We've got integrators asking for a small mobile sorting robot to build into their book and parcel lines. They run a fleet on a raised deck: each robot takes one item, drives to a bin, stops and tips it off sideways from a tray. Plan on 2,000 robots a year. Items weigh up to 5 kg, measure up to 250 by 180 mm, and may land 50 mm off centre in any direction. The bins are always on the same side of the robot. Their mouths start up to 40 mm from its side, with rims up to 80 mm above the deck. Tipping and coming back level should take no more than 2 seconds.

The lanes are tight, so keep it within 540 by 420 mm in plan and 220 mm high while driving, and under 14 kg so one person can lift it. It should do 2 m/s loaded, pull away at 1.5 m/s2 and turn on the spot. The deck is level and indoors, but there's paper dust, and panel joints can stand 2 mm proud. Flush in the deck are 13.56 MHz tags and magnetic markers for it to read. We need 4 hours on a charge and no more than 10 minutes to refill. The integrators' charging station presses two 4 mm spring pins on the robot's back, 32 mm apart and 68 mm above the deck. It gives 40 A at up to 28 V, and the robot may arrive 10 mm off sideways.

If it loses radio or power it has to stop within 2 m from full speed, and it should see something standing in its lane early enough to do the same. People load these by hand, so a 12 mm finger mustn't reach the tipping mechanism. The line's own technicians should be able to change the battery with hand tools, without taking the body apart.

**Design reasoning**

**What the deck and the bins ask**

The hard cases are a 5 kg item lying 50 mm off centre, a 2 mm joint under any wheel, and a bin that starts 40 mm away. I use 17.4 kg for the loaded robot. The body is 480 by 374 mm.

**1. Tip about the edge, not the middle**

An axis under the tray's middle needs almost no torque. At 60 degrees, though, its low lip would have to swing to 34 mm below the deck, and it would still be inside the robot's side. I put the axis 154 mm toward the discharge side and 76 mm high. The lip then ends 54 mm outside the body and about 98 mm above the deck, over the bin's rim.

The price is torque: 50 N x 0.204 m = 10.2 N m for an item 50 mm on the far side, plus about 1.6 N m for the tray.

The dish wall is about 55 degrees steep at the discharge rim, which would nearly cancel the tilt. Five ribs make a ramp of 13.6 degrees over it, so an item that spans two of them, 55 mm apart, still has 46 degrees to slide down. A narrower one can lodge between them: the buyer must name the smallest item, and the ribs stand closer if need be.

**2. Arms ahead of the wheel, and a fork to reach back**

The wheel well fills the middle of that side. Two 8 mm steel arms therefore rise through slots in the cover at 59 and 122 mm ahead of centre. An item 50 mm aft loads the nearer arm with 50 x 172 / 63 = 137 N and lifts the other with 87 N.

An ABS floor alone would sag behind the arms. An 8 mm aluminium fork carries it to 130 mm behind centre. The tray screws clamp through flanged steel sleeves, so the plastic is held but carries no screw force. While driving, the tray lies on four nylon rests, so the tilt motor has nothing to hold.

**3. Turning the tray**

A gearmotor in line with the shaft would be 116 mm long and 42 mm square. Toward the rear it runs into the wheel well, and toward the front it runs out of the body. I set it inboard and drive through an 18-tooth pinion and a 54-tooth sector, module 1.5.

- Torque: 0.18 N m x 35 x 3 x 0.85 = 16 N m rated, against about 12 needed. The peak is 20.
- Speed: 3,200 rpm / 105 = 183 degrees a second at most. Started gently, a loaded tray takes about 1 s to tip; empty, it returns in about 0.5 s.
- Teeth: 20 N m / 40.5 mm = 494 N, about 130 MPa at the pinion's root. The flanks see about 830, and unhardened C45 lasts only to about 600, so the pinion must be hardened.
- Arms: at the threaded section nearest the riser, 137 N x 112 mm / 60.5 mm3 = 254 MPa, and the tray's own weight adds about 20. The motor's peak can take this to 274 x 20 / 11.8 = 464 MPa. C45 yields near 340 MPa, so the arms are of 42CrMo4, quenched and tempered to 650. Fatigue at the threads has yet to be worked out.

Each arm is pinned to a neighbouring plate, the sector or a crank, so two plates share each key.

**4. Keeping both tyres on the deck**

Central drive wheels turn the robot on the spot, with a caster at each end. On a rigid chassis, a 2 mm joint under the front caster alone would lift both tyres 1 mm. Sprung wheels would change their share with the load.

Instead, both drive units and the rear caster form one rocker, pivoted 75 mm behind the axle. The body rides on the pivots and the front caster. The rocker moves from -1.4 to +0.8 degrees, enough for a 3 mm step under any wheel, and polyurethane buffers end its travel.

**5. Drive wheels**

- Speed: 640 rpm on a 74 mm tyre is 2.48 m/s.
- Torque: 17.4 kg x 1.5 m/s2 x 0.037 m / 2 = 0.48 N m a wheel. The 80 W servos with 5:1 gearboxes give 1.15.
- Grip: I estimate 78 N on the tyres with the item 50 mm forward. 26 N / 78 N asks for a friction of 0.33.
- Bearings: the wheel's middle is 24 mm outside the outer 6001 and the pair is 12 mm apart, so the outer one carries three times the wheel load: about 270 N when an item at the lip leans on one wheel, far below its static rating of about 2.4 kN.

**6. Four hours from a short charge**

An average of 25 W for 4 hours is 100 Wh. The pack holds 23 V x 4.5 Ah = 103 Wh. At 40 A it fills in 6.8 minutes, nine times its capacity an hour, so it is lithium titanate. Two nickel-plated copper contacts on the rear wall meet the pins. They are clamped through brass sleeves and stay dead until docked.

**7. Stopping without power**

When the relays drop, the motors brake into a 1.8 ohm resistor on the chassis. A stop is 0.5 x 17.4 x 2.48² = 54 J, and the resistor bears 500 W for 5 s. A range sensor behind an infrared-passing front band sees to 3.5 m.

**Making the pieces at 2,000 a year**

- Tub, cover and hatch: moulded PC-ABS. The tray is ABS. The wavy seam is the parting line, and walls have 0.75 to 1 degree of draft or more. Slides form the charging face and the band's window.
- Chassis, carrier, tilt base and fork: laser-cut aluminium. Holes that set an axis are made afterward, the dowel holes of carrier and base in one set-up each. Slots for the second dowels take up pitch error.
- Drive brackets: milled from square bar, with gearbox pilot and bearing seats bored together.
- Tilt blocks and motor mount: cut from plate, then bored and faced.
- Axles, hubs, shaft, posts and sleeves: turned. Tyres are moulded onto the finished hubs through holes in the rim.
- Gears: hobbed, and the pinion then hardened. Arms and crank are laser cut from ground plate and broached; the arms' plate comes quenched and tempered.
- Brackets and guards: laser-cut, bent and zinc-plated steel.
- Bought: gearmotors, bearings, casters, battery, sensors, switches, resistor and fasteners.

**Cables**

Supply leads are AWG12 and charging leads 6 mm2. Leads to the drive units have free loops for the rocker. Each motor's leads have their own colour of braid. The cover's lead has a 350 mm last stretch, so the cover can stand beside the tub while plugged in. A clear shield keeps dust from the slots off the control board. The tag reader looks through a 58 by 68 mm window in the chassis.

**Assembly and service**

1. Fit nuts, standoffs and posts to the chassis.
2. Build the rocker, lower it onto the lower buffers, bolt the pivot blocks down and add the upper buffers.
3. Build the tilt unit on its own base and bolt it on. Add the front caster, range sensor and brake resistor.
4. Screw the chassis into the tub. The axles drop into open slots, and the wheels go on from outside.
5. Fit boards, contacts, battery, harnesses and shield.
6. Plug in the cover, lower it over the arms and screw it down. Close the hatch and screw the tray on.

To change the battery, tip the tray, hold it while you switch the robot off, prop it up, undo four hatch and two strap screws, pull four plugs and lift the pack out.

**Check against the brief**

The model that follows doesn't yet have the larger battery, the emergency button or a prop for the tray. These three, the tray's reversing and all that is still to be worked out below hold up its release.

| Target | Verdict |
|---|---|
| 540 x 420 x 220 mm | Met: 482 x 374 x 195 mm over the contacts, which leaves 46 mm of width for the emergency button. The tray needs about 406 mm of height while tipping |
| Under 14 kg | Met on estimate: 11 kg planned, near 12 with all wiring, 12.4 with the larger battery, which leaves 1.6 kg for counterweight, emergency button and prop |
| 5 kg, 50 mm off centre | Met on torque, 16 N m against 12; load-test the arms once their fatigue is worked out |
| 250 x 180 mm items | Met for an item in the middle with its long side along travel: floor 378 x 296 mm, with 246 mm clear of the ramps. Turned, or 50 mm off, it can lie partly on the ramps or the curved edge; to be tested |
| Bin 40 mm away, 80 mm high | Met: 54 and 98 mm |
| Tip and return in 2 s | To be tested: motion about 1.5 s, which leaves 0.5 s for sliding |
| 2 m/s, 1.5 m/s2 | Speed met at 2.48 m/s; grip on a dusty deck to be tested |
| Turning on the spot | Met: the two wheels are driven separately |
| 2 mm joints | Met for keeping the tyres on the deck: the rocker takes 3 mm. Crossing joints at speed is to be tested |
| Reading tags and markers | To be tested: the aerial is 17.5 mm above the deck |
| 4 hours | Missed once the pack ages: 3% over on paper when new, but 103 x 0.8 / 25 = 3.3 hours when aged. The pack must grow to 5.5 Ah: 5.5 x 23 x 0.8 = 101 Wh when aged, for about 0.4 kg more. It would be 66 x 5.5 / 4.5 = 81 mm tall. That leaves about 0.5 mm between the charging plug and a rib of the hatch, and brings the charging leads up near the cover's lead, so the pack's head, the ribs and the leads have to be laid out anew. Still to be tested: that the average stays within 25 W |
| 10 minute charge | 6.8 minutes, or 8.3 with 5.5 Ah, if 40 A holds to the end; to be tested |
| Charging pins 10 mm off | Met: each contact reaches 13.5 mm either side |
| Stop within 2 m | Estimated 1.6 m without power; to be tested, as it asks for a friction of 54 / 1.6 / 78 = 0.43. If dust prevents that, top speed must drop toward 2 m/s. After radio loss, 0.4 m / 2.48 m/s leaves 0.16 s to notice it; the time-out isn't set yet |
| See an obstacle in time | 3.5 m range at best, less on dark things; to be tested through the band. If they show too late, it needs a stronger sensor or less speed |
| 12 mm finger | Missed in part: the gears are guarded, and the slots narrow to 11 mm, as 12 would just let a finger through to an arm or the crank when the tray is raised. That leaves 1.5 mm on each side of an arm, so arms and crank are of ground plate. But the returning tray can pinch a hand. It must reverse when it meets one, at a force to be worked out; that may slow its return |
| Battery change | Met once the tray has a safe prop: six screws, cover stays on. The prop isn't in the model yet and must be added |

Weak spots: there is no bumper, emergency button or holding brake, so the robots rely on a level deck and on the fleet's control to keep them apart. A latching emergency button that drops the relays must go within a loader's reach, on the cover's side because the tray leaves no height above it; its room inside and the way of its leads have to be worked out. Robots must creep past people, at a speed to be tested. A 5 kg book stuck at the lip puts nearly all the tyre load on one wheel, so tipping stability needs a test. With its middle over the lip it brings 50 N x 0.241 m = 12.1 N m against the tyres' 78 N x 0.175 m = 13.7, and the tilt motor and raised tray use up the rest. The other tyre will probably lift, so its side needs a counterweight, to be worked out within the 14 kg.

design.py (build123d, millimetres) builds the pieces and their assembly, and ends with product, the parts list, where each made piece names the folder of its shop programs. Its other words: bodies: what moves as one, the first standing still; joins: how the copies of a body hold; joints: a tree, each at 0 in the pose drawn; flexible: thin and springy; stops: copies that meet at the end of a range; couples: gears, screws, belts and cables; rolls: how it runs on the floor; order: each copy with the way it comes from, and how far; show: about six seconds of the product at work; along: threaded on before the wire is fixed; carries: the load of its use; yearly: how many are made in a year; spec: the ratings, loads, sizes and flows of such a product; drives: what moves each axis; tools: tool points with their payload; unit: two parts of one bought reducer or screw; harnesses: wires and cables with their ends, holds and runs, cut to length. Part 1 of 3:

FILE: design.py
"""Tilt-tray sorting robot, 5 kg class: two drive wheels, two casters and a tray that tips toward -Y."""
import functools
import math

from build123d import *


# Body: a circle with two flats and blended corners
BODY_R, BODY_HALF_W, BODY_CORNER = 240, 187, 105
COVER_Z0, COVER_TOP, SHOULDER_R, COVER_WALL, COVER_DRAFT = 40, 125, 20, 2.5, 1
TUB_Z0, TUB_TOP, TUB_INSET, TUB_HEEL_R, TUB_DRAFT = 9, 92, 1.5, 4, 0.75
TUB_WALL, TUB_FLOOR = 3, 2.5
ROOT_R, POCKET_ROOT_R = 1.5, 1  # inside corners of the tub and behind the cover's screw pockets: half a wall
SHUT_OFF = 4  # the lean of the steps in the tub's parting
SEAM_LOW, SEAM_ARCH, SEAM_NOSE, SEAM_GAP = 42, 75, 52, 0.4
SEAM_ARCH_HALF, SEAM_ARCH_FLANK, SEAM_NOSE_HALF = 155, (75, 58), 140
SEAM_TAIL = [(165, SEAM_LOW), (110, 62), (46, 81)]
SEAM_NOTCH_HALF, SEAM_NOTCH_Z = 38, 89
WELL_HALF, WELL_Y, WELL_WALL, WELL_SLOT = 41.5, 162.5, 2.5, 31
WELL_SPLAY = 10  # the wells narrow inward, which leaves room for the sector gear
WELL_ROOF_Z = 78  # the roof, and the guard over its axle slot, keep fingers and dirt from the gears
WELL_STEP_Y = 183  # above the seam the wells step back behind the cover

# Screw pockets in the shoulder
POCKET_W, POCKET_Z, POCKET_INSET, POCKET_X = 11, 104, 11, 58
POCKET_FRONT_ANGLE, POCKET_REAR_ANGLE = 62, 145
PILLAR_TOP, PILLAR_D, BOSS_FLOOR = 75, 8.6, 2.5

# Fittings of the cover and the tub
ARM_X, SLOT_W, SLOT_Y = (59, 122), 12, (-156, 33)
SLOT_THROAT = 11  # the slots narrow below, to 1.5 mm on each side of an arm, which keeps a 12 mm finger out
HATCH_X, HATCH_SIZE, HATCH_CORNER, HATCH_GAP = -84, (106, 286), 3, 0.6
HATCH_LEDGE, HATCH_PITCH, HATCH_BOSS_D, HATCH_BOSS_H = 5, (92, 244), 8, 8  # the screws stand beyond the ends of the battery
HATCH_RIB, HATCH_RIB_PITCH = (1.5, 260, 5), 40
CEILING = COVER_TOP - COVER_WALL
BAND_HALF_OUTLINE = [(150, 101), (143, 88), (55, 86), (49, 74)]
BAND_PLAY, BAND_SUNK, BAND_FLANGE, BAND_FLANGE_T = 0.6, 0.4, 3, 1.5
WINDOW_X, WINDOW_W, WINDOW_TOP, WINDOW_LEAD_IN = 237.4, 18, 94, (6, 7)  # the polished flat behind the band, 1.4 thick
REST_X, REST_Y, REST_D, REST_H, REST_FLANGE_T, REST_PITCH = 187, 61, 17, 16.5, 2.5, 28
SWITCH_X, SWITCH_PITCH, SWITCH_CUTOUT = -202, 24, (19.2, 12.9)  # KCD1 rocker cut-out
CONTACT_X, CONTACT_Y, CONTACT_Z, CONTACT_SIZE = -238.4, 16, 68, (27, 12, 4)
SWITCH_TABS, SWITCH_DEPTH = 7, 17
LAMP_AT = (-233.6, 25, 82)
NUT_LAND_X, SLEEVE_D, SLEEVE_BORE = -235.2, 6, 4.2  # the contact screws clamp through brass, not through the wall
SEAL_CORD, SEAL_SQUEEZE = 1.5, 0.3  # an O-ring draws each contact onto its seat and takes up the wall's tolerance
CONTACT_WASHER_X = NUT_LAND_X + SEAL_CORD - SEAL_SQUEEZE
SLEEVE_L = CONTACT_WASHER_X - CONTACT_X

# Tray
TRAY_FLOOR_Z, TRAY_WALL, TRAY_HALF_W, TRAY_CORNER = 145, 3, 177, 106
TRAY_FLOOR_R, TRAY_FLOOR_HALF_W, TRAY_FLOOR_CORNER = 189, 148, 50
TRAY_DISH_R, TRAY_CREASE, TRAY_SLOPE = 45, 12, 62
TRAY_RIM = [(0, 195), (56, 185), (106, 170), (161, 163)]
TRAY_SCREW_Y, TRAY_SEAT_Z, TRAY_RING_D = (-62, 22), 134, 16
TRAY_RING_T, TRAY_NECK_D, TRAY_SPIGOT, TRAY_PLAY = 1.2, 12, (8, 6), 0.4  # the screws clamp through flanged sleeves
FORK_T, FORK_CORNER, FORK_PLAY = 8, 4, 1  # an aluminium fork within the skirt carries the floor to behind its middle
FORK_OUTLINE = [(133, -73), (133, -51), (40, -51), (-118, -61), (-118, 61), (-50, 61), (42, 11), (133, 11), (133, 33), (46, 33),
                (-46, 73), (-130, 73), (-130, -73)]
RIB_COUNT, RIB_PITCH, RIB_FOOT, RIB_HEAD = 5, 55, (-98, TRAY_FLOOR_Z), (-175, 163.6)  # the ribs run out flush with the rim
TRAY_PIP_D, TRAY_PIP_DEPTH = 3, 0.4
SKIRT_INSET, SKIRT_T = 6, 1.8
STIFFENER_X = [-155, -100, -60, -20, 20] + [x + s * 5 for x in ARM_X for s in (1, -1)]
STIFFENER_Y = [-104, -20, 104]

# Chassis
CHASSIS_T, CHASSIS_INSET, CHASSIS_HALF_L = 4, 8, 222
CHASSIS_Z0 = TUB_Z0 + TUB_FLOOR
DECK = CHASSIS_Z0 + CHASSIS_T
CHASSIS_SCREWS = [(x, s * y) for x, y in ((203, 80), (161, 142), (-112, 168), (-185, 95)) for s in (1, -1)]
RELIEF_W, RELIEF_DEPTH = 50, 1.5  # a shallow channel across the plate, in which the wheel motors sink

# Drive wheels
WHEEL_D, WHEEL_W, WHEEL_FACE_Y, HUB_FACE_D, TYRE_SHOULDER, TYRE_SIPES = 74, 22, 186, 52, 6, 36
AXLE_Z = WHEEL_D / 2
HUB_CORE_D, TYRE_SIDE, HUB_BOSS_D, HUB_BOSS_L, HUB_BORE_L = 65, 4, 26, 5, 22
TYRE_KEYS, TYRE_KEY_D, TYRE_KEY_PCD = 12, 3, 58  # the tyre is moulded through holes in the hub's rim

# Bearings 6001 and what runs in them
SHAFT_D, BEARING_D, BEARING_W, BEARING_LIP_D, SHOULDER_D, SPACER_L = 12, 28, 8, 24, 16, 4
SLIP, SPACER_PLAY = 0.02, 0.03
SEAT_D, JOURNAL_D, SLIP_BORE_D = BEARING_D + 0.01, SHAFT_D + 0.005, SHAFT_D + SPACER_PLAY  # H7, k5 and F8: only the turning ring is tight

# Gearmotors of 42 mm frame with the small servo flange, pilot 30 and bolt circle 46
MOTOR_W, MOTOR_PCD, SPIGOT_D, SPIGOT_L, PILOT_DEPTH, ENCODER_L = 42, 46, 30, 2.5, 3, 14
WHEEL_GEARBOX_L, WHEEL_MOTOR_L, WHEEL_RATIO, WHEEL_OUTPUT = 32, 72, 5, (8, 14)
TILT_GEARBOX_L, TILT_MOTOR_L, TILT_RATIO, TILT_OUTPUT = 44, 58, 35, (10, 15)
LEAD_BACK, LEAD_STUB, OUTPUT_SHOULDER_D, OUTPUT_SHOULDER_L = 8, 3, 15, 3
OUTPUT_KEY_W, OUTPUT_KEY_PROUD, OUTPUT_KEYWAY = 3, 1.2, 1.4  # DIN 6885, 3 x 3
WHEEL_KEY, TILT_KEY = (4, 8), (3, 12)  # distance from the flange, and length

# Drive unit, measured outward along the axle
BRACKET_Y, BRACKET_L, BRACKET_HALF, BRACKET_LIP = 120, 38, 21, 3
TAIL_L, TAIL_T, TAIL_ROOT_R, BRACKET_CORNER = 84, 14, 8.5, 2
TAIL_HOLE_X, TAIL_HOLE_Y, TAIL_HOLE_PITCH = (38, 63), 141, 17
OUTER_BEARING_Y = BRACKET_Y + BRACKET_L - BRACKET_LIP - BEARING_W
INNER_BEARING_Y = OUTER_BEARING_Y - SPACER_L - BEARING_W
CIRCLIP_GROOVE_D, CIRCLIP_GROOVE_W, CIRCLIP_T = 29.4, 1.3, 1.2  # DIN 472, bore 28
AXLE_Y, AXLE_L, AXLE_COLLAR_D, AXLE_COLLAR_L, AXLE_BORE_L = 123.5, 56.5, 18, 10, 11.5
SOCKET_D, SOCKET_KEYWAY_L = WHEEL_OUTPUT[0] + 0.03, 9  # E8: the keyed gearbox shaft floats in the greased socket
HUB_Y = WHEEL_FACE_Y - WHEEL_W - HUB_BOSS_L
DOWEL_D, DOWEL_L, DOWEL_GRIP, DOWEL_DEPTH, DRIVE_PIN_L = 4, 10, 0.02, 9, 24
DOWEL_SLOT = (DOWEL_D + 1, DOWEL_D + SLIP)  # the second dowel of a pair stands in a slot that points at the first
HUB_SLOT = (DOWEL_D + 0.05, HUB_BOSS_L - 0.2)
COUNTERBORE = (6, 4)
DRIVE_PIN_Y = HUB_Y + HUB_BOSS_L / 2
GUARD_Y, GUARD_Z = BRACKET_Y + BRACKET_L, AXLE_Z + BRACKET_HALF
GUARD_FOOT, GUARD_ROOF, GUARD_GAP, GUARD_SCREW_BACK, GUARD_PITCH, GUARD_THREAD = 19, 24, 2, 13, 20, 7

# Tilt axis and arms
TILT_Y, TILT_Z, TILT_RANGE = -154, 76, 60
ARM_T, ARM_HUB_R = 8, 14
ARM_TOP = TRAY_SEAT_Z - TILT_Z
ARM_BAR = 11
ARM_OUTLINE = [(0, -9), (50, -9), (73, 1), (79, ARM_TOP - ARM_BAR), (184, ARM_TOP - ARM_BAR), (184, ARM_TOP),
               (62, ARM_TOP), (57, 22), (39, 7.5), (0, 7.5)]
ARM_RADII = (30, 14, 6, 2, 2, 10, 8, 12)
KEY_W, KEY_L, KEY_SEAT, KEYWAY_TO = 4, 14, 2.5, 7.8  # DIN 6885 B, shaft 12
PIN_D, ARM_PIN_AT, ARM_PIN_L = 6, 25, 14  # one arm is pinned to the sector and one to the crank, so two plates share each key
CRANK_TIP_R = 8
GEAR_GAP, GEAR_SPACER_D = 4, 24  # the gear guard stands between sector and arm

# Tilt gears, blocks and shaft
MODULE, PINION_TEETH, SECTOR_TEETH, BACKLASH, MESH_ANGLE = 1.5, 18, 54, 0.08, 10
SECTOR_T, SECTOR_HUB_R, SECTOR_SPAN = 8, 13, (-10, 3)
PINION_W, PINION_HUB_D, PINION_HUB_L, PINION_RECESS = 8, 22, 8, (15.5, 3.5)
PINION_L, PINION_KEYWAY_TO = PINION_HUB_L + PINION_W, TILT_OUTPUT[0] / 2 + OUTPUT_KEYWAY
GEAR_CENTRES = MODULE * (PINION_TEETH + SECTOR_TEETH) / 2
PINION_Y = TILT_Y + GEAR_CENTRES * math.cos(math.radians(MESH_ANGLE))
PINION_Z = TILT_Z + GEAR_CENTRES * math.sin(math.radians(MESH_ANGLE))
SHAFT_X = ARM_X[0] - ARM_T / 2 - GEAR_GAP - SECTOR_T
TILT_BEARING_X = [x + ARM_T / 2 + SPACER_L for x in ARM_X]
SHAFT_SHORT = 1.5
SHAFT_END_X = TILT_BEARING_X[1] + BEARING_W
CRANK_X = ARM_X[1] - ARM_T / 2 - SECTOR_T
KEYS = [(SHAFT_X + SHAFT_SHORT + (KEY_L + GEAR_GAP) / 2, KEY_L + GEAR_GAP), (CRANK_X + SECTOR_T, KEY_L)]  # middle and length
SHAFT_BARREL_X = (TILT_BEARING_X[0] + BEARING_W, CRANK_X)
BLOCK_T, BLOCK_W, BLOCK_SEAT, BLOCK_PITCH, BLOCK_TIP_R = 12, 37, 9, 24, 7
FOOT_THREAD, END_THREAD = 11, 10
BUFFER_UP, BUFFER_D, BUFFER_BORE, BUFFER_L = 30, 10, PIN_D + 0.1, 8
BUFFER_X = (56, 120)
# The near bearing is held both ways. The far one floats 1.5 each way, which is ample for crank and arm of ground plate.
BASE_T, END_FLOAT, RETAINER_R, SHIM_BORE = 8, 1.5, 19.5, 20
BASE_TOP = DECK + BASE_T
BASE_OUTLINE = [(31, -78), (31, -140), (64, -173), (143, -173), (143, -78)]
BASE_SCREWS = [(56, -86), (135, -86), (46, -136), (103, -164)]
MOUNT_X, MOUNT_T, MOUNT_W, MOUNT_PITCH, MOUNT_DOWELS = 32, 10, 43, 16, (16, -16)
MOUNT_STEP, MOUNT_STEP_DROP = 1, 40  # the mount's head is faced back, for spacer and sector are as rolled and may add up to 1
PINION_X = MOUNT_X + OUTPUT_SHOULDER_L  # an end screw clamps the pinion against the gearbox shaft's shoulder
# The gear guard, measured from the tilt axis: a wall between gears and arm, with a roof and two ends
SHROUD_T, SHROUD_CLEAR, SHROUD_BACK, SHROUD_LOW, SHROUD_LIP, SHROUD_SLOT = 1.5, 1.5, -9, -22, 11, 8
SHROUD_X = SHAFT_X + SECTOR_T + (GEAR_GAP - SHROUD_T) / 2
SHROUD_TOP = MODULE * (SECTOR_TEETH / 2 + 1) + SHROUD_CLEAR - SHROUD_T
SHROUD_FRONT = PINION_Y - TILT_Y + MOUNT_W / 2 - SHROUD_T
SHROUD_HUB_R, SHROUD_SCREWS, SHROUD_THREAD = GEAR_SPACER_D / 2 + 1, (9, -24), 5.5  # the screws' heights above the pinion's axis
LEVEL_Y, LEVEL_Z, LEVEL_L, LEVEL_BRACKET_X, LEVEL_BRACKET_W, LEVEL_FOOT = -110, 72, 30, 104, 28, 22
LEVEL_HOLE_D = 8.3
LEVEL_FACE_X = ARM_X[1] - ARM_T / 2 - 1
LEVEL_SCREWS = [(LEVEL_BRACKET_X - 15, LEVEL_Y + s * 7) for s in (1, -1)]

# Bent steel pieces
SHEET_T, BEND_R = 2, 2

# Casters
CASTER_X, CASTER_H, CASTER_PLATE, CASTER_PLATE_T, CASTER_PITCH = 178, 44, 40, 2, 30
CASTER_WHEEL_D, CASTER_WHEEL_W, CASTER_TRAIL, CASTER_HOLE_D = 35, 14, 11, 62
CASTER_COLLAR_D, CASTER_COLLAR_TOP = CASTER_HOLE_D + 5, 39
BRIDGE_W, BRIDGE_HALF, BRIDGE_FOOT, BRIDGE_TAB_W, BRIDGE_TAB_X = 46, 40, 20, 48, 43
BRIDGE_SCREWS = [(x, s * (BRIDGE_HALF + 14)) for x in (-14, 14) for s in (1, -1)]
RANGE_Z, RANGE_PITCH, RANGE_SOCKET, RANGE_NOSE = 87, 37, 11, (14, 10, 15)
GASKET_T, GASKET_OPENING, GASKET_WEB = 2, (3.5, 5), 1.5  # squeezed to 1.4; its web parts emitter and receiver

# Rocker. Both drive units and the rear caster are one frame, and the body rides on its pivots and on the front caster.
# The tyres so keep their share of any load on an uneven deck, and the body can tip back only about the pivots.
PIVOT_X, PIVOT_D, PIVOT_PIN_L, PIVOT_FLOAT = -75, 8, 20, 0.2
ROCKER_RANGE = (-1.4, 0.8)  # a 3 mm step under any wheel
CARRIER_T, CARRIER_CORNER = 8, 6
CARRIER_HALF_OUTLINE = [(-201, 23), (-190, 56), (-162, 122), (-130, 157), (-30, 157), (-30, 125), (-135, 125), (-135, 105), (-155, 50)]
BUSH_L, BUSH_D, BUSH_FLANGE_D, BUSH_FLANGE_T, BUSH_BORE = 9.5, 10, 15, 1, PIVOT_D + 0.06
BUSH_Y = BRACKET_Y + BRACKET_L + BUSH_FLANGE_T
PIVOT_BLOCK, PIVOT_PITCH = (30, 10, 31), 19
PIVOT_Y = BUSH_Y + PIVOT_FLOAT + PIVOT_BLOCK[1] / 2
PIVOT_PIN_Y = PIVOT_Y + PIVOT_BLOCK[1] / 2 - PIVOT_PIN_L
POST_Y, POST_D, POST_FOOT_D, POST_THREAD, POST_HOLE_D = 44, 8, 14, 13, 10
POST_SPIGOT_D, POST_SPIGOT_L, POST_FLATS, POST_FLATS_L = 7, 3, 12, 8
CUSHION_D, CUSHION_BORE, CUSHION_T = 14, POST_D - 0.2, 4  # buffers on the posts end the rocker's travel both ways
CASTER_DROP, CASTER_RISE = (round((CASTER_X + PIVOT_X + CUSHION_D / 2) * math.tan(math.radians(abs(a))), 1) for a in ROCKER_RANGE)
POST_SHOULDER_Z, POST_TOP = CASTER_H - CASTER_DROP - CUSHION_T, CASTER_H + CARRIER_T + CASTER_RISE + CUSHION_T

# Battery. It lifts straight out through the hatch, and all its sockets are in a head on its top.
BATTERY_X, BATTERY_Y, BATTERY_SIZE, PAD_T = -100, 18, (60, 190, 66), 6
PAD_SIZE, PAD_CORNER, PAD_SQUEEZE = (54, 180), 4, 2
BATTERY_Z = DECK + PAD_T - PAD_SQUEEZE
BATTERY_TOP = BATTERY_Z + BATTERY_SIZE[2]
HEAD_AT, HEAD_SIZE = (-81, 60), (16, 98, 18)
STRAP_W, STRAP_PITCH, STRAP_END = 16, 201, 8
FENCE_L, FENCE_T, FENCE_H, FENCE_DEPTH, FENCE_RIBS, FENCE_Y, FENCE_PLAY = 28, 1.8, 18, 7.5, 5, 78, 0.3
FENCES = [Location((BATTERY_X + s * (BATTERY_SIZE[0] / 2 + FENCE_PLAY + FENCE_DEPTH / 2), BATTERY_Y + y, 0), 90 - 90 * s)
          for s in (1, -1) for y in (-FENCE_Y, FENCE_Y)]
SOCKET_OUT, SOCKET_Z = 2, BATTERY_TOP + 10
SOCKETS = {"power": (1, 98, (18, 11)), "bus": (1, 22, (12, 7)), "charge": (-1, 74, (24, 13)), "lamp": (-1, 44, (8, 7))}

# Brake resistor, screwed to the chassis as its heat sink
RESISTOR_AT, RESISTOR_SIZE, RESISTOR_PITCH, RESISTOR_LEADS = (175, 99), (30, 50, 15), 59, {"load": 14, "switch": -14}

# Boards: centre, size and height of the underside
BOARD_T, BOARD_EDGE = 1.6, 4.5
DRIVE_BOARD = ((96, 99), (116, 114), CHASSIS_Z0 + 10)
PLUG_POST_X = -8  # a fifth post carries the drive board between its supply and switch sockets
CONTROL_BOARD = ((93, -18), (94, 100), CHASSIS_Z0 + 10)
READER_BOARD = ((-42, 0), (38, 124), CHASSIS_Z0 + 6)
READER_LOOP, LOOP_MARGIN, RADIO_AT = (34, 44), 12, (32, -16)  # the chassis keeps this margin round the reader's loop aerial
READER_WINDOW = [side + 2 * LOOP_MARGIN for side in READER_LOOP]
SHIELD_POST, SHIELD_T, SHIELD_SIZE = 40, 1, (100, 106)
SHIELD_Z = CONTROL_BOARD[2] + BOARD_T + SHIELD_POST
AERIAL_AT, AERIAL_SIZE, AERIAL_SOCKET = (135, 2, SHIELD_Z + SHIELD_T), (10, 40, 0.4), (8.7, 5.5, 1.2)

# Cable tie mounts: what they stick on, their place and the bundle's direction
TIE_MOUNT_H, MOTOR_TOP = 4, AXLE_Z + MOTOR_W / 2
TIE_MOUNTS = {"Left phases": ("Wheel motor stator-1", (9, 66, MOTOR_TOP), 60),
              "Right phases": ("Chassis plate-1", (32, 30, DECK), 90),
              "Tilt phases": ("Wheel motor stator-1", (-10, 48, MOTOR_TOP), 80),
              "Tilt feedback": ("Wheel motor stator-2", (0, -60, MOTOR_TOP), 0),
              "Reader": ("Wheel motor stator-2", (0, -43, MOTOR_TOP), 0),
              "Supply": ("Drive bracket-1", (5, 129, GUARD_Z), 20),
              "Battery bus": ("Wheel motor stator-1", (11, 37, MOTOR_TOP), 0),
              "Level": ("Tilt base-1", (72, -88, BASE_TOP), 90),
              "Range": ("Range bracket-1", (CASTER_X - 8, 0, CASTER_H + 2 * SHEET_T), 180),
              "Charge": ("Chassis plate-1", (-205, 80, DECK), 68)}
# Screwed saddles under the cover: their place and the bundle's direction
SADDLE_Z, SADDLE_T, SADDLE_H, SADDLE_SCREW_Y = CEILING - 8, 2.5, 5, 9
SADDLES = {"rear": ((-156, 75), 90), "side": ((-100, 151), 0)}

# Holes for screws
CLEAR = {3: 3.4, 4: 4.5, 5: 5.5}
PITCH = {3: 0.5, 4: 0.7, 5: 0.8}
CLINCH_HOLE = {3: 4.2, 4: 5.4}
UP = (Align.CENTER, Align.CENTER, Align.MIN)
DOWN = (Align.CENTER, Align.CENTER, Align.MAX)


# ---------------------------------------------------------------- layout

def polar(radius, angle, centre=(0, 0)):
    return centre[0] + radius * math.cos(math.radians(angle)), centre[1] + radius * math.sin(math.radians(angle))


def square(pitch_x, pitch_y, centre=(0, 0)):
    return [(centre[0] + a * pitch_x / 2, centre[1] + b * pitch_y / 2) for a in (-1, 1) for b in (-1, 1)]


def board_holes(board, placed=True):
    centre, (length, width), _ = board
    x, y = centre if placed else (0, 0)
    corners = square(length - 2 * BOARD_EDGE, width - 2 * BOARD_EDGE, (x, y))
    return corners + [(x + PLUG_POST_X, y + width / 2 - BOARD_EDGE)] if board == DRIVE_BOARD else corners


def lean(height, draft):
    return height * math.tan(math.radians(draft))


CORNER_Y = BODY_HALF_W - BODY_CORNER
CORNER_X = math.sqrt((BODY_R - BODY_CORNER) ** 2 - CORNER_Y ** 2)
POCKETS = [Location((x, s * y, 0), s * angle) for s in (1, -1) for (x, y), angle in (
    (polar(BODY_CORNER - POCKET_INSET, POCKET_FRONT_ANGLE, (CORNER_X, CORNER_Y)), POCKET_FRONT_ANGLE),
    ((POCKET_X, BODY_HALF_W - POCKET_INSET), 90),
    ((-POCKET_X, BODY_HALF_W - POCKET_INSET), 90),
    (polar(BODY_R - POCKET_INSET, POCKET_REAR_ANGLE), POCKET_REAR_ANGLE))]
RESTS = square(2 * REST_X, 2 * REST_Y)
REST_SCREWS = [(x + s * REST_PITCH / 2, y) for x, y in RESTS for s in (1, -1)]
TRAY_SCREWS = [(x, y) for x in ARM_X for y in TRAY_SCREW_Y]
SWITCHES = [(SWITCH_X, k * SWITCH_PITCH) for k in (1, 0, -1)]
HATCH_SCREWS = square(*HATCH_PITCH, (HATCH_X, 0))
SADDLE_PLACES = [Location((x, y, SADDLE_Z), angle) * Rot(0, 180, 0) for (x, y), angle in SADDLES.values()]
SADDLE_SCREWS = [polar(SADDLE_SCREW_Y, angle + 90, at) for at, angle in SADDLES.values()]
TYRE_KEY_HOLES = [polar(TYRE_KEY_PCD / 2, 360 * k / TYRE_KEYS) for k in range(TYRE_KEYS)]
GUARD_HOLES = [(-GUARD_SCREW_BACK, s * GUARD_PITCH / 2) for s in (1, -1)]
MOTOR_HOLES = [polar(MOTOR_PCD / 2, 45 + 90 * k) for k in range(4)]
CASTER_HOLES = square(CASTER_PITCH, CASTER_PITCH)
BLOCK_FACE_X = (TILT_BEARING_X[0] + BLOCK_SEAT, TILT_BEARING_X[1] + BEARING_W + END_FLOAT - BLOCK_SEAT)
UPRIGHTS = [(BLOCK_FACE_X[0] - BLOCK_T / 2, TILT_Y), (BLOCK_FACE_X[1] + BLOCK_T / 2, TILT_Y), (MOUNT_X + MOUNT_T / 2, PINION_Y)]
POSTS = [(-CASTER_X, s * POST_Y) for s in (1, -1)]
UPRIGHT_SCREWS = [(x, y + s * pitch / 2) for (x, y), pitch in zip(UPRIGHTS, (BLOCK_PITCH, BLOCK_PITCH, MOUNT_PITCH)) for s in (1, -1)]
UPRIGHT_DOWELS = UPRIGHTS[:2] + [(UPRIGHTS[2][0], PINION_Y + y) for y in MOUNT_DOWELS]
PIVOTS = [(PIVOT_X, s * PIVOT_Y) for s in (1, -1)]
STRAP_POSTS = [(BATTERY_X, BATTERY_Y + s * STRAP_PITCH / 2) for s in (1, -1)]
UNIT_SCREWS = [(x + s * PIVOT_PITCH / 2, y) for x, y in PIVOTS for s in (1, -1)] + BASE_SCREWS + STRAP_POSTS
FOOT_SCREWS = UNIT_SCREWS + POSTS
DOWELS = [(-x, s * TAIL_HOLE_Y) for s in (1, -1) for x in TAIL_HOLE_X]
CARRIER_DOWELS, CARRIER_SLOTS = DOWELS[::2], [Location(at) for at in DOWELS[1::2]]
BASE_DOWELS, BASE_SLOTS = UPRIGHT_DOWELS[:2] + UPRIGHT_DOWELS[3:], [Location(UPRIGHT_DOWELS[2], 90)]
TAIL_SCREWS = [(x, y + s * TAIL_HOLE_PITCH / 2) for x, y in DOWELS for s in (1, -1)]
DECK_SCREWS = [(CASTER_X + x, y) for x, y in BRIDGE_SCREWS] + [polar(RESISTOR_PITCH / 2, s * 90, RESISTOR_AT) for s in (1, -1)]


def on_axle(side, y):
    """On the wheel axle, Z outward and Y up."""
    return Location(Plane((0, side * y, AXLE_Z), x_dir=(-side, 0, 0), z_dir=(0, side, 0)))


def along_x(x, y=TILT_Y, z=TILT_Z, way=1):
    """On a line parallel to travel, by default the tilt axis; Z along it and Y up."""
    return Location(Plane((x, y, z), x_dir=(0, way, 0), z_dir=(way, 0, 0)))


def from_below(x, y, z):
    return Location((x, y, z), (180, 0, 0))


# ---------------------------------------------------------------- shared features

def plan(radius, half_width, corner, z):
    """The outline of body and tray at height z."""
    centre_y = half_width - corner
    angle = math.degrees(math.asin(centre_y / (radius - corner)))
    centre_x = polar(radius - corner, angle)[0]
    x, y = polar(radius, angle)
    with BuildSketch(Plane.XY.offset(z)) as sketch:
        with BuildLine():
            for s in (1, -1):
                RadiusArc((s * centre_x, -s * half_width), (s * x, -s * y), -corner)
                RadiusArc((s * x, -s * y), (s * x, s * y), -radius)
                RadiusArc((s * x, s * y), (s * centre_x, s * half_width), -corner)
                Line((s * centre_x, s * half_width), (-s * centre_x, s * half_width))
        make_face()
    return sketch.sketch


def body_plan(inset, z):
    return plan(BODY_R - inset, BODY_HALF_W - inset, BODY_CORNER - inset, z)


def drafted(sketch, height, angle):
    """A level sketch drawn upward; a positive angle narrows it."""
    with BuildPart() as part:
        extrude(sketch, amount=height, dir=(0, 0, 1))
        sides = [f for f in part.faces() if abs(f.normal_at().Z) < 0.5]
        draft(sides, Plane.XY.offset(sketch.faces()[0].center().Z), angle)
    return part.part


def drafted_block(x, y, length, width, corner, z0, z1, angle):
    with BuildSketch(Plane.XY.offset(z0)) as sketch:
        with Locations((x, y)):
            RectangleRounded(length, width, corner) if corner else Rectangle(length, width)
    return drafted(sketch.sketch, z1 - z0, angle)


def peg(d0, d1, z0, z1):
    """A boss or core pin, d0 across at z0 and d1 at z1."""
    base = Plane.XY.offset(z0)
    return Solid.make_cylinder(d0 / 2, z1 - z0, base) if d0 == d1 else Solid.make_cone(d0 / 2, d1 / 2, z1 - z0, base)


def rod(d, z0, z1):
    return peg(d, d, z0, z1)


def turned(profile):
    """A solid of revolution about Z from (diameter, z) corners."""
    with BuildPart() as part:
        with BuildSketch(Plane.XZ):
            with BuildLine():
                Polyline([(d / 2, z) for d, z in profile], close=True)
            make_face()
        revolve(axis=Axis.Z)
    return part.part


def dowel_slots(places):
    with BuildSketch() as slots:
        with Locations(*places):
            SlotOverall(*DOWEL_SLOT)
    return slots.sketch


def countersunk_hole(size, top, bottom):
    """Clearance and seat for an ISO 10642 screw."""
    head = 2.24 * size
    return turned([(0, top), (head, top), (CLEAR[size], top - (head - CLEAR[size]) / 2), (CLEAR[size], bottom), (0, bottom)])


# ---------------------------------------------------------------- skin

@functools.cache
def cover_body(inset=0.0):
    """The cover as one solid, or what lies inset within it."""
    with BuildPart() as part:
        add(drafted(body_plan(inset, COVER_Z0), COVER_TOP - inset - COVER_Z0, COVER_DRAFT))
        fillet(part.edges().group_by(Axis.Z)[-1], SHOULDER_R - inset)
    return part.part


def well_plan(spread):
    with BuildSketch() as sketch:
        Polygon(*mirrored_outline([(WELL_HALF + spread + lean(y - WHEEL_FACE_Y, WELL_SPLAY), y) for y in (WELL_Y - spread, BODY_R)]), align=None)
        fillet(sketch.vertices(), 3 + spread)
    return sketch.sketch


def well_body(wall):
    """A wheel well as a solid, or the well with its wall."""
    with BuildPart() as part:
        add(drafted(well_plan(wall + lean(TUB_TOP, TUB_DRAFT)), WELL_ROOF_Z + wall, TUB_DRAFT))
        fillet(part.edges().group_by(Axis.Z)[-1], ROOT_R + wall)
    return part.part


@functools.cache
def tub_body():
    """The tub as one solid with its wheel wells."""
    with BuildPart() as part:
        add(drafted(body_plan(TUB_INSET, TUB_Z0), TUB_TOP - TUB_Z0, -TUB_DRAFT))
        fillet(part.edges().group_by(Axis.Z)[0], TUB_HEEL_R)
        with PolarLocations(0, 2):
            add(well_body(0), mode=Mode.SUBTRACT)
    return part.part


@functools.cache
def below_seam(drop=0.0):
    """All that lies under the wavy seam between cover and tub."""
    reach, level = 300, [(1, 0), (1, 0)]
    flank_x, flank_z = SEAM_ARCH_FLANK
    with BuildPart() as part:
        with Locations((0, 0, SEAM_LOW)):
            Box(2 * reach, 2 * reach, 100, align=DOWN)
        with BuildSketch(Plane.XZ):
            with BuildLine():
                arch = Spline((-SEAM_ARCH_HALF, SEAM_LOW), (-flank_x, flank_z), (0, SEAM_ARCH), (flank_x, flank_z),
                              (SEAM_ARCH_HALF, SEAM_LOW), tangents=level)
                Polyline(arch @ 1, (SEAM_ARCH_HALF, 0), (-SEAM_ARCH_HALF, 0), arch @ 0)
            make_face()
        extrude(amount=reach, both=True)
        with BuildSketch(Plane.YZ.offset(reach)):
            with BuildLine():
                nose = Spline((-SEAM_NOSE_HALF, SEAM_LOW), (0, SEAM_NOSE), (SEAM_NOSE_HALF, SEAM_LOW), tangents=level)
                Polyline(nose @ 1, (SEAM_NOSE_HALF, 0), (-SEAM_NOSE_HALF, 0), nose @ 0)
            make_face()
        extrude(amount=reach - SEAM_ARCH_HALF - 5, dir=(-1, 0, 0))
        with BuildSketch(Plane.YZ.offset(-reach)):
            with BuildLine():
                left, right = (Spline([(s * y, z) for y, z in SEAM_TAIL], tangents=[(-s, 0), (-s, 0.2)]) for s in (1, -1))
                Polyline(left @ 1, (SEAM_NOTCH_HALF, SEAM_NOTCH_Z), (-SEAM_NOTCH_HALF, SEAM_NOTCH_Z), right @ 1)
                Polyline(right @ 0, (-SEAM_TAIL[0][0], 0), (SEAM_TAIL[0][0], 0), left @ 0)
            make_face()
        extrude(amount=reach - SEAM_ARCH_HALF - 5, dir=(1, 0, 0))
    return part.part.moved(Location((0, 0, -drop)))


@functools.cache
def below_tub_edge():
    """All that lies under the tub's edge: the seam, and inside the cover the roofs of the wells."""
    with BuildPart() as part:
        add(drafted_block(0, 0, 2 * (WELL_HALF + 8), 2 * WELL_STEP_Y, 0, SEAM_ARCH - 12, WELL_ROOF_Z + 2 * WELL_WALL, SHUT_OFF))
        add(below_seam(SEAM_GAP))
    return part.part


def band_prism(grow):
    """The outline of the sensor band, drawn through the nose."""
    with BuildPart() as part:
        with BuildSketch(Plane.YZ.offset(165)):
            Polygon(*[(-y, z) for y, z in BAND_HALF_OUTLINE], *BAND_HALF_OUTLINE[::-1], align=None)
            offset(amount=grow, kind=Kind.INTERSECTION)
        extrude(amount=135, dir=(1, 0, 0))
    return part.part


@functools.cache
def cover_outside():
    """The cover's outer form with its screw pockets and the seat of the hatch."""
    with BuildPart() as part:
        add(cover_body())
        with Locations(*POCKETS):
            add(drafted_block(15 - POCKET_W / 2, 0, 30, POCKET_W, 5, POCKET_Z, COVER_TOP + 1, -1.5), mode=Mode.SUBTRACT)
            add(peg(6.4, 7.4, PILLAR_TOP + BOSS_FLOOR, POCKET_Z), mode=Mode.SUBTRACT)
        add(drafted_block(HATCH_X, 0, *HATCH_SIZE, HATCH_CORNER, CEILING, COVER_TOP + 1, -1.5), mode=Mode.SUBTRACT)
    return part.part


def gasket_way():
    """A flat with a lead-in inside the nose, which squeezes the sensor's gasket as the cover comes down"""
    height, angle = WINDOW_LEAD_IN
    with BuildPart() as part:
        for top, slope in ((WINDOW_TOP, COVER_DRAFT), (SEAM_NOSE + height, angle)):
            side = WINDOW_W + 2 * lean(top - SEAM_NOSE + 1, slope)
            add(drafted_block(WINDOW_X - lean(top - RANGE_Z, COVER_DRAFT) - WINDOW_W / 2, 0, side, side, 0, SEAM_NOSE - 1, top + 1, slope))
    return part.part


@functools.cache
def cover_room():
    """The room under the cover, between its bosses"""
    with BuildPart() as part:
        add(cover_body(COVER_WALL))
        with Locations(*POCKETS):
            add(drafted_block(13 - POCKET_W / 2, 0, 30, POCKET_W + 4, 7, POCKET_Z - COVER_WALL, COVER_TOP, -1.5), mode=Mode.SUBTRACT)
        fillet(part.new_edges, POCKET_ROOT_R)
        add(gasket_way())
        with Locations(*POCKETS):
            add(peg(10, 11, PILLAR_TOP, POCKET_Z), mode=Mode.SUBTRACT)
            add(drafted_block(8, 0, 8, 1.2, 0, PILLAR_TOP + 2, POCKET_Z, -0.6), mode=Mode.SUBTRACT)
        with Locations(*REST_SCREWS):
            add(peg(5.8, 6.2, COVER_TOP - 9, COVER_TOP), mode=Mode.SUBTRACT)
        with Locations(*SADDLE_SCREWS):
            add(peg(5.8, 6.2, SADDLE_Z, COVER_TOP), mode=Mode.SUBTRACT)
        add(drafted_block(HATCH_X, 0, *(side + 2 * COVER_WALL for side in HATCH_SIZE), HATCH_CORNER + COVER_WALL,
                          CEILING - COVER_WALL, COVER_TOP, -1.5), mode=Mode.SUBTRACT)
        with Locations(*HATCH_SCREWS):
            add(peg(HATCH_BOSS_D - 0.3, HATCH_BOSS_D, CEILING - HATCH_BOSS_H, CEILING - COVER_WALL), mode=Mode.SUBTRACT)
    return part.part


def hatch_opening():
    """The way to the battery, inside the ledge that the hatch lies on"""
    with BuildPart() as part:
        with BuildSketch(Plane.XY.offset(CEILING - COVER_WALL)):
            with Locations((HATCH_X, 0)):
                RectangleRounded(*(side - 2 * HATCH_LEDGE for side in HATCH_SIZE), HATCH_CORNER)
            with Locations(*HATCH_SCREWS):
                Circle(HATCH_BOSS_D / 2 + 1, mode=Mode.SUBTRACT)
        extrude(amount=COVER_WALL)
    return part.part


def arm_slots():
    with BuildPart() as part:
        for z, width in ((COVER_TOP - COVER_WALL, SLOT_THROAT), (COVER_TOP, SLOT_W)):
            with BuildSketch(Plane.XY.offset(z)):
                RectangleRounded(width, SLOT_Y[1] - SLOT_Y[0] + width - SLOT_W, 1)
        loft()
    return [Pos(x, sum(SLOT_Y) / 2) * part.part for x in ARM_X]


def cover_openings():
    """Switch cut-outs and screw holes."""
    with BuildPart() as part:
        with BuildSketch(Plane.XY.offset(COVER_TOP - COVER_WALL)):
            with Locations(*SWITCHES):
                Rectangle(*SWITCH_CUTOUT)
        extrude(amount=COVER_WALL)
        with Locations(*POCKETS):
            add(rod(CLEAR[3], PILLAR_TOP, PILLAR_TOP + BOSS_FLOOR))
        with Locations(*REST_SCREWS):
            add(rod(2.3, COVER_TOP - 9, COVER_TOP))
        with Locations(*SADDLE_SCREWS):
            add(rod(2.3, SADDLE_Z, CEILING))
        with Locations(*HATCH_SCREWS):
            add(rod(4, CEILING - HATCH_BOSS_H, CEILING))
    return part.part


def make_cover():
    with BuildPart() as part:
        add(cover_outside())
        add(cover_room(), mode=Mode.SUBTRACT)
        add(below_seam(), mode=Mode.SUBTRACT)
        add(band_prism(BAND_PLAY / 2), mode=Mode.SUBTRACT)
        add([*arm_slots(), hatch_opening(), cover_openings()], mode=Mode.SUBTRACT)
    return part.part


def make_battery_hatch():
    thickness, length, height = HATCH_RIB
    with BuildPart() as part:
        add(drafted_block(0, 0, *(side - 2 * HATCH_GAP for side in HATCH_SIZE), HATCH_CORNER - HATCH_GAP, 0, COVER_WALL, 1.5))
        with GridLocations(HATCH_RIB_PITCH, 0, 2, 1):
            add(drafted_block(0, 0, thickness, length, 0, -height, 0, -1))
        with GridLocations(*HATCH_PITCH, 2, 2):
            add(countersunk_hole(3, COVER_WALL, 0), mode=Mode.SUBTRACT)
    return part.part


def band_hollow():
    """The band is 1.8 mm thick behind its face, and 1.4 before the sensor"""
    with BuildPart() as part:
        add(cover_body(BAND_SUNK + 1.8))
        add(band_prism(-2), mode=Mode.INTERSECT)
        add(gasket_way())
    return part.part


def make_sensor_band():
    """The range sensor's window: black to the eye, clear at 940 nm, and polished on both faces."""
    with BuildPart() as flange:  # bonded behind the cover's wall
        add(cover_body(COVER_WALL))
        add(band_prism(BAND_FLANGE), mode=Mode.INTERSECT)
    with BuildPart() as part:
        add(cover_body(BAND_SUNK))
        add(band_prism(-BAND_PLAY / 2), mode=Mode.INTERSECT)
        add(flange.part)
        add(cover_body(COVER_WALL + BAND_FLANGE_T), mode=Mode.SUBTRACT)
        add(band_hollow(), mode=Mode.SUBTRACT)
    return part.part


def contact_seat(x0, x1):
    with BuildPart() as part:
        with BuildSketch(Plane.YZ.offset(x0)):
            with Locations((0, CONTACT_Z)):
                RectangleRounded(2 * CONTACT_Y + CONTACT_SIZE[0] + 0.6, CONTACT_SIZE[1] + 0.6, 2)
        extrude(amount=x1 - x0)
    return part.part


def tail_holes(reach):
    """Holes for the contact sleeves and the charge lamp."""
    with BuildPart() as part:
        with BuildSketch(Plane.YZ.offset(-reach)):
            with Locations((CONTACT_Y, CONTACT_Z), (-CONTACT_Y, CONTACT_Z)):
                Circle(SLEEVE_D / 2 + 0.1)
            with Locations(LAMP_AT[1:]):
                Circle(2.6)
        extrude(amount=reach - BODY_R + 8)
    return part.part


@functools.cache
def tub_outside():
    """The tub's outer form, with the flat seat of the charge contacts."""
    with BuildPart() as part:
        add(tub_body())
        add(contact_seat(CONTACT_X, CONTACT_X + 2))
        add(contact_seat(CONTACT_X - 5, CONTACT_X), mode=Mode.SUBTRACT)
    return part.part


def pillar_cores():
    """The pillars are cored from below"""
    core = drafted_block(1.2, 0, 9.4, 7, 3.3, TUB_Z0, PILLAR_TOP - 13, 1.1)
    return [place * core for place in POCKETS]


def floor_holes():
    """Openings for the casters and for the screws under the chassis"""
    with BuildPart() as part:
        with BuildSketch(Plane.XY.offset(TUB_Z0)):
            for d, places in ((CASTER_HOLE_D, [(CASTER_X, 0), (-CASTER_X, 0)]), (11.5, FOOT_SCREWS), (6, DECK_SCREWS), (CLEAR[4], CHASSIS_SCREWS)):
                with Locations(*places):
                    Circle(d / 2)
        extrude(amount=TUB_FLOOR)
    return part.part


@functools.cache
def tub_room():
    """The room in the tub, with flat lands for the contact nuts"""
    root = CHASSIS_Z0 - 0.5
    low_x, top_x = NUT_LAND_X + lean(CONTACT_Z - root, TUB_DRAFT), NUT_LAND_X - lean(7, TUB_DRAFT)
    with BuildPart() as part:
        add(drafted(body_plan(TUB_INSET + TUB_WALL, CHASSIS_Z0), TUB_TOP - CHASSIS_Z0, -TUB_DRAFT))
        with PolarLocations(0, 2):
            add(well_body(WELL_WALL), mode=Mode.SUBTRACT)
        fillet(part.new_edges + part.edges().group_by(Axis.Z)[0], ROOT_R)
        with BuildSketch(Plane.XZ.offset(-CONTACT_Y), Plane.XZ.offset(CONTACT_Y)):
            Polygon((low_x, root), (top_x, CONTACT_Z + 7), (top_x - 1.5, CONTACT_Z + 7), (low_x - 1.5, root), align=None)
        extrude(amount=5, both=True, mode=Mode.SUBTRACT)
    return part.part


def caster_collar():
    """Stands round a caster's opening on a rounded root"""
    bore, outside = CASTER_HOLE_D / 2, CASTER_COLLAR_D / 2
    foot, root = outside + 2 * ROOT_R, CHASSIS_Z0 - 0.5
    with BuildPart() as part:
        with BuildSketch(Plane.XZ) as section:
            Polygon((bore, root), (foot, root), (foot, CHASSIS_Z0), (outside, CHASSIS_Z0), (outside - 0.5, CASTER_COLLAR_TOP),
                    (bore + 0.5, CASTER_COLLAR_TOP), (bore, CHASSIS_Z0), align=None)
            fillet(section.vertices().sort_by_distance((outside, CHASSIS_Z0, 0))[0], ROOT_R)
        revolve(axis=Axis.Z)
    return part.part


def tub_posts():
    """Pillars whose ribs centre the cover, ribbed fences that locate chassis and battery, and collars round the casters"""
    root = CHASSIS_Z0 - 0.5
    with BuildPart() as pillar:
        add(peg(PILLAR_D + 2.2, PILLAR_D, root, PILLAR_TOP))
        add(drafted_block(3.5, 0, 9.6, PILLAR_D + 1.8, 0, root, PILLAR_TOP - 3, 1))
        add(drafted_block(5.4, 0, 5.8, 2.4, 0, root, PILLAR_TOP - 3, 0.55))
        add(rod(4, PILLAR_TOP - 9.5, PILLAR_TOP), mode=Mode.SUBTRACT)
    with BuildPart() as fence:
        add(drafted_block((FENCE_T - FENCE_DEPTH) / 2, 0, FENCE_T, FENCE_L, 0, root, CHASSIS_Z0 + FENCE_H, TUB_DRAFT))
        with GridLocations(0, (FENCE_L - FENCE_T) / (FENCE_RIBS - 1), 1, FENCE_RIBS):
            add(drafted_block(0, 0, FENCE_DEPTH, FENCE_T, 0, root, CHASSIS_Z0 + FENCE_H, TUB_DRAFT))
    fences = [place * fence.part for place in FENCES]
    return [place * pillar.part for place in POCKETS] + fences + [Pos(s * CASTER_X, 0) * caster_collar() for s in (1, -1)]


def make_base_tub():
    with BuildPart() as part:
        add(tub_outside())
        add(tub_room(), mode=Mode.SUBTRACT)
        add(below_tub_edge(), mode=Mode.INTERSECT)
        add(tub_posts())
        add(pillar_cores(), mode=Mode.SUBTRACT)
        add(axle_slots(), mode=Mode.SUBTRACT)
        add(tail_holes(BODY_R + 2), mode=Mode.SUBTRACT)
        add(floor_holes(), mode=Mode.SUBTRACT)
    return part.part

def axle_slots():
    """The axles drop into the wells through these"""
    with BuildPart() as part:
        with BuildSketch(Plane.XZ.offset(WELL_Y + 12), Plane.XZ.offset(-WELL_Y - 12)) as slot:
            low, half = AXLE_Z - WELL_SLOT / 2, WELL_SLOT / 2
            Polygon((-half, low), (half, low), (half + 4, TUB_TOP), (-half - 4, TUB_TOP), align=None)
            fillet(slot.vertices().group_by(Axis.Y)[0], 12)
        extrude(amount=18, both=True)
    return part.part


@functools.cache
def tray_body(wall=0.0):
    """The hollow of the dish as a solid, or the dish with its wall."""
    crease, slope = math.radians(TRAY_CREASE), math.radians(TRAY_SLOPE)
    z0 = TRAY_FLOOR_Z - TRAY_DISH_R * (1 - math.cos(crease)) - wall
    grow = (TRAY_DISH_R + wall) * math.tan(slope / 2) - TRAY_DISH_R * math.sin(crease)
    with BuildPart() as part:
        add(drafted(tray_plan(grow, z0), TRAY_RIM[0][1] + 5 - z0, TRAY_SLOPE - 90))
        fillet(part.edges().group_by(Axis.Z)[0], TRAY_DISH_R + wall)
        split(bisect_by=Plane.XY.offset(TRAY_FLOOR_Z - wall), keep=Keep.TOP)
    return part.part


def tray_plan(grow, z):
    return plan(TRAY_FLOOR_R + grow, TRAY_FLOOR_HALF_W + grow, TRAY_FLOOR_CORNER + grow, z)


@functools.cache
def below_rim():
    """All that lies under the tray's rim, which rises toward both ends."""
    reach, low = 300, TRAY_RIM[-1][1]
    with BuildPart() as part:
        with BuildSketch(Plane.YZ):
            with BuildLine():
                left, right = (Spline([(s * y, z) for y, z in TRAY_RIM], tangents=[(s, 0), (s, 0)]) for s in (1, -1))
                Polyline(left @ 1, (reach, low), (reach, 0), (-reach, 0), (-reach, low), right @ 1)
            make_face()
        extrude(amount=reach, both=True)
    return part.part


def tray_rib():
    """A ramp that carries an item over the discharge lip."""
    (y0, z0), (y1, z1) = RIB_FOOT, RIB_HEAD
    run = Vector(0, y1 - y0, z1 - z0)
    with BuildPart() as part:
        with BuildSketch(Plane((0, y0, z0 - 0.1), x_dir=(1, 0, 0), z_dir=run)):
            Polygon((0.6, 0), (-0.6, 0), (-1.1, -12), (1.1, -12), align=None)
        extrude(amount=run.length + 3)
    return part.part


@functools.cache
def tray_hollow():
    """The room for the item, between the ribs."""
    with BuildPart() as part:
        add(tray_body())
        with GridLocations(RIB_PITCH, 0, RIB_COUNT, 1):
            add(tray_rib(), mode=Mode.SUBTRACT)
        add(peg(TRAY_PIP_D - 2 * TRAY_PIP_DEPTH, TRAY_PIP_D, TRAY_FLOOR_Z - TRAY_PIP_DEPTH, TRAY_FLOOR_Z))
    return part.part


def fork_room():
    """The stiffeners stop short of the fork"""
    with BuildSketch(Plane.XY.offset(TRAY_SEAT_Z)) as sketch:
        Polygon(*FORK_OUTLINE, align=None)
        offset(amount=FORK_PLAY, kind=Kind.INTERSECTION)
    return drafted(sketch.sketch, TRAY_FLOOR_Z - TRAY_SEAT_Z, 1)


@functools.cache
def tray_outside():
    """The dish with the skirt and stiffeners under it."""
    under = TRAY_FLOOR_Z - TRAY_WALL
    with BuildPart() as skirt:
        add(drafted(tray_plan(-SKIRT_INSET, TRAY_SEAT_Z), under + 1 - TRAY_SEAT_Z, -1))
        add(drafted(tray_plan(-SKIRT_INSET - SKIRT_T, TRAY_SEAT_Z), under + 1 - TRAY_SEAT_Z, 1), mode=Mode.SUBTRACT)
    with BuildPart() as grid:  # stiffeners carry the floor beside the fork
        add([drafted_block(0, y, 2 * BODY_R, SKIRT_T, 0, TRAY_SEAT_Z + 0.3, under + 1, -1) for y in STIFFENER_Y])
        add([drafted_block(x, 0, SKIRT_T, 2 * BODY_R, 0, TRAY_SEAT_Z + 0.3, under + 1, -1) for x in STIFFENER_X])
        extrude(tray_plan(-SKIRT_INSET - SKIRT_T / 2, TRAY_SEAT_Z), amount=TRAY_FLOOR_Z - TRAY_SEAT_Z, dir=(0, 0, 1), mode=Mode.INTERSECT)
        add(fork_room(), mode=Mode.SUBTRACT)
    with BuildPart() as part:
        add(tray_body(TRAY_WALL))
        add(drafted(plan(BODY_R, TRAY_HALF_W, TRAY_CORNER, under - 1), 60, -1), mode=Mode.INTERSECT)  # a blunt edge along the low sides
        add(skirt.part)
        add(grid.part)
        for x, y in RESTS:  # feet that lie on the rests
            for dy in (-3, 3):
                add(drafted_block(x - math.copysign(1, x), y + dy, 8, 1.8, 0, COVER_TOP + REST_H, under + 7, -1))
    return part.part


def tray_holes():
    ring_d, neck_d = TRAY_RING_D + TRAY_PLAY, TRAY_NECK_D + TRAY_PLAY
    seat = turned([(0, 0), (ring_d, 0), (ring_d, -TRAY_RING_T), (neck_d, -TRAY_RING_T), (neck_d, -TRAY_WALL), (0, -TRAY_WALL)])
    return [Pos(x, y, TRAY_FLOOR_Z) * seat for x, y in TRAY_SCREWS]


def make_tray():
    with BuildPart() as part:
        add(tray_outside())
        add(tray_hollow(), mode=Mode.SUBTRACT)
        add(below_rim(), mode=Mode.INTERSECT)
        add(tray_holes(), mode=Mode.SUBTRACT)
    return part.part


def tray_sleeve_profile():
    """From the pressed spigot over the neck to the flange, as (diameter, z)"""
    spigot, end = TRAY_SPIGOT[0] + 0.04, -TRAY_WALL - TRAY_SPIGOT[1]
    return [(spigot - 0.6, end), (spigot, end + 0.8), (spigot, -TRAY_WALL), (TRAY_NECK_D, -TRAY_WALL), (TRAY_NECK_D, -TRAY_RING_T),
            (TRAY_RING_D, -TRAY_RING_T), (TRAY_RING_D, 0)]


def make_tray_sleeve():
    """Its flange is the bright ring round a tray screw; its neck takes the screw's force past the plastic."""
    profile = tray_sleeve_profile()
    end = profile[0][1]
    with BuildPart() as part:
        add(turned([(0, end), *profile, (0, 0)]))
        add(countersunk_hole(5, 0, end), mode=Mode.SUBTRACT)
    return part.part


def fork_blank():
    with BuildSketch() as blank:
        Polygon(*FORK_OUTLINE, align=None)
        fillet(blank.vertices(), FORK_CORNER)
    return blank.sketch


def make_tray_fork():
    """Lies on both arms and carries the tray's floor"""
    with BuildPart() as part:
        extrude(fork_blank(), amount=FORK_T, dir=(0, 0, 1))
        with Locations(*TRAY_SCREWS):
            Hole(TRAY_SPIGOT[0] / 2)
    return part.part


def rest_hollow():
    """A rest is cored from below"""
    return peg(REST_D - 4.4, REST_D - 5.4, 0, REST_H - REST_FLANGE_T)


def make_tray_rest():
    with BuildSketch() as lozenge:
        tip, waist = 4.5, REST_D / 2 + 1
        angle = math.degrees(math.acos((waist - tip) / (REST_PITCH / 2)))
        (ax, ay), (bx, by) = polar(waist, angle), polar(tip, angle, (REST_PITCH / 2, 0))
        with BuildLine():
            for s in (1, -1):
                Line((s * ax, -s * ay), (s * bx, -s * by))
                RadiusArc((s * bx, -s * by), (s * bx, s * by), -tip)
                Line((s * bx, s * by), (s * ax, s * ay))
                RadiusArc((s * ax, s * ay), (-s * ax, s * ay), -waist)
        make_face()
    with BuildPart() as part:
        extrude(lozenge.sketch, amount=REST_FLANGE_T, dir=(0, 0, 1))
        add(peg(REST_D + 0.6, REST_D - 0.6, 0, REST_H))
        fillet(part.edges().group_by(Axis.Z)[-1], 2)
        add(rest_hollow(), mode=Mode.SUBTRACT)
        with GridLocations(REST_PITCH, 0, 2, 1):
            Hole(1.6)
    return part.part


def hub_rim():
    """The hub's outside from its back to its face, as (diameter, z)."""
    back, face = HUB_BOSS_L, HUB_BOSS_L + WHEEL_W
    return [(HUB_FACE_D, back), (HUB_FACE_D, back + TYRE_SIDE), (HUB_CORE_D - 3, back + TYRE_SIDE), (HUB_CORE_D, back + TYRE_SIDE + 1.5),
            (HUB_CORE_D, face - TYRE_SIDE - 2.5), (HUB_CORE_D - 3, face - TYRE_SIDE - 1), (HUB_FACE_D, face - TYRE_SIDE - 1),
            (HUB_FACE_D, face - 1), (HUB_FACE_D - 2, face)]


def tyre_keys():
    """Through the hub's rim"""
    return [Pos(x, y) * rod(TYRE_KEY_D, HUB_BOSS_L, HUB_BOSS_L + WHEEL_W) for x, y in TYRE_KEY_HOLES]


def make_wheel_hub():
    face = HUB_BOSS_L + WHEEL_W
    with BuildPart() as part:
        add(turned([(SHAFT_D + 1, 0), (HUB_BOSS_D - 1, 0), (HUB_BOSS_D, 0.5), (HUB_BOSS_D, HUB_BOSS_L), *hub_rim(),
                    (0, face), (0, HUB_BORE_L), (SHAFT_D, HUB_BORE_L), (SHAFT_D, 0.5)]))
        add(countersunk_hole(4, face, HUB_BORE_L), mode=Mode.SUBTRACT)
        add(tyre_keys(), mode=Mode.SUBTRACT)
        Box(HUB_BOSS_D + 2, *HUB_SLOT, align=UP, mode=Mode.SUBTRACT)  # slot for the drive pin
    return part.part


def tyre_body():
    width = WHEEL_W - 1
    with BuildPart() as part:
        add(rod(WHEEL_D, HUB_BOSS_L, HUB_BOSS_L + width))
        fillet(part.edges().filter_by(GeomType.CIRCLE), TYRE_SHOULDER)
        with Locations((0, 0, HUB_BOSS_L), (0, 0, HUB_BOSS_L + width)):
            with PolarLocations(WHEEL_D / 2, TYRE_SIPES, 5):
                Box(5, 1.4, 6, mode=Mode.SUBTRACT)
    return part.part


def make_tyre():
    with BuildPart() as hub:
        add(turned([(0, HUB_BOSS_L), *hub_rim(), (0, HUB_BOSS_L + WHEEL_W)]))
        add(tyre_keys(), mode=Mode.SUBTRACT)
    with BuildPart() as part:
        add(tyre_body())
        add(hub.part, mode=Mode.SUBTRACT)
    return part.part


def contact_blank():
    with BuildSketch() as blank:
        RectangleRounded(*CONTACT_SIZE[:2], 2)
    return blank.sketch


def make_charge_contact():
    with BuildPart() as part:
        extrude(contact_blank(), amount=CONTACT_SIZE[2])
        add(countersunk_hole(4, CONTACT_SIZE[2], 0), mode=Mode.SUBTRACT)
    return part.part


# ---------------------------------------------------------------- chassis and sheet pieces

def chassis_cut():
    """The chassis as it leaves the laser."""
    with BuildSketch() as sketch:
        add(body_plan(CHASSIS_INSET, 0))
        Rectangle(2 * CHASSIS_HALF_L, 2 * BODY_HALF_W, mode=Mode.INTERSECT)
        for side in (1, -1):
            with Locations((0, side * (WELL_Y - ROOT_R + 16))):
                RectangleRounded(2 * (WELL_HALF + 5), 40, 10, mode=Mode.SUBTRACT)
            with Locations((0, side * (BODY_HALF_W + 6))):
                Rectangle(2 * POCKET_X, 40, mode=Mode.SUBTRACT)
        with Locations(*POCKETS):
            Circle(7, mode=Mode.SUBTRACT)
        with Locations(READER_BOARD[0]):
            RectangleRounded(*READER_WINDOW, 4, mode=Mode.SUBTRACT)
        with Locations(*FENCES):
            Rectangle(FENCE_DEPTH + 0.4, FENCE_L + 0.6, mode=Mode.SUBTRACT)
        for d, places in ((CASTER_COLLAR_D + 2 * ROOT_R + 0.5, [(CASTER_X, 0), (-CASTER_X, 0)]), (CLEAR[5], UNIT_SCREWS), (10.5, UPRIGHT_SCREWS)):
            with Locations(*places):
                Circle(d / 2, mode=Mode.SUBTRACT)
    return sketch.sketch
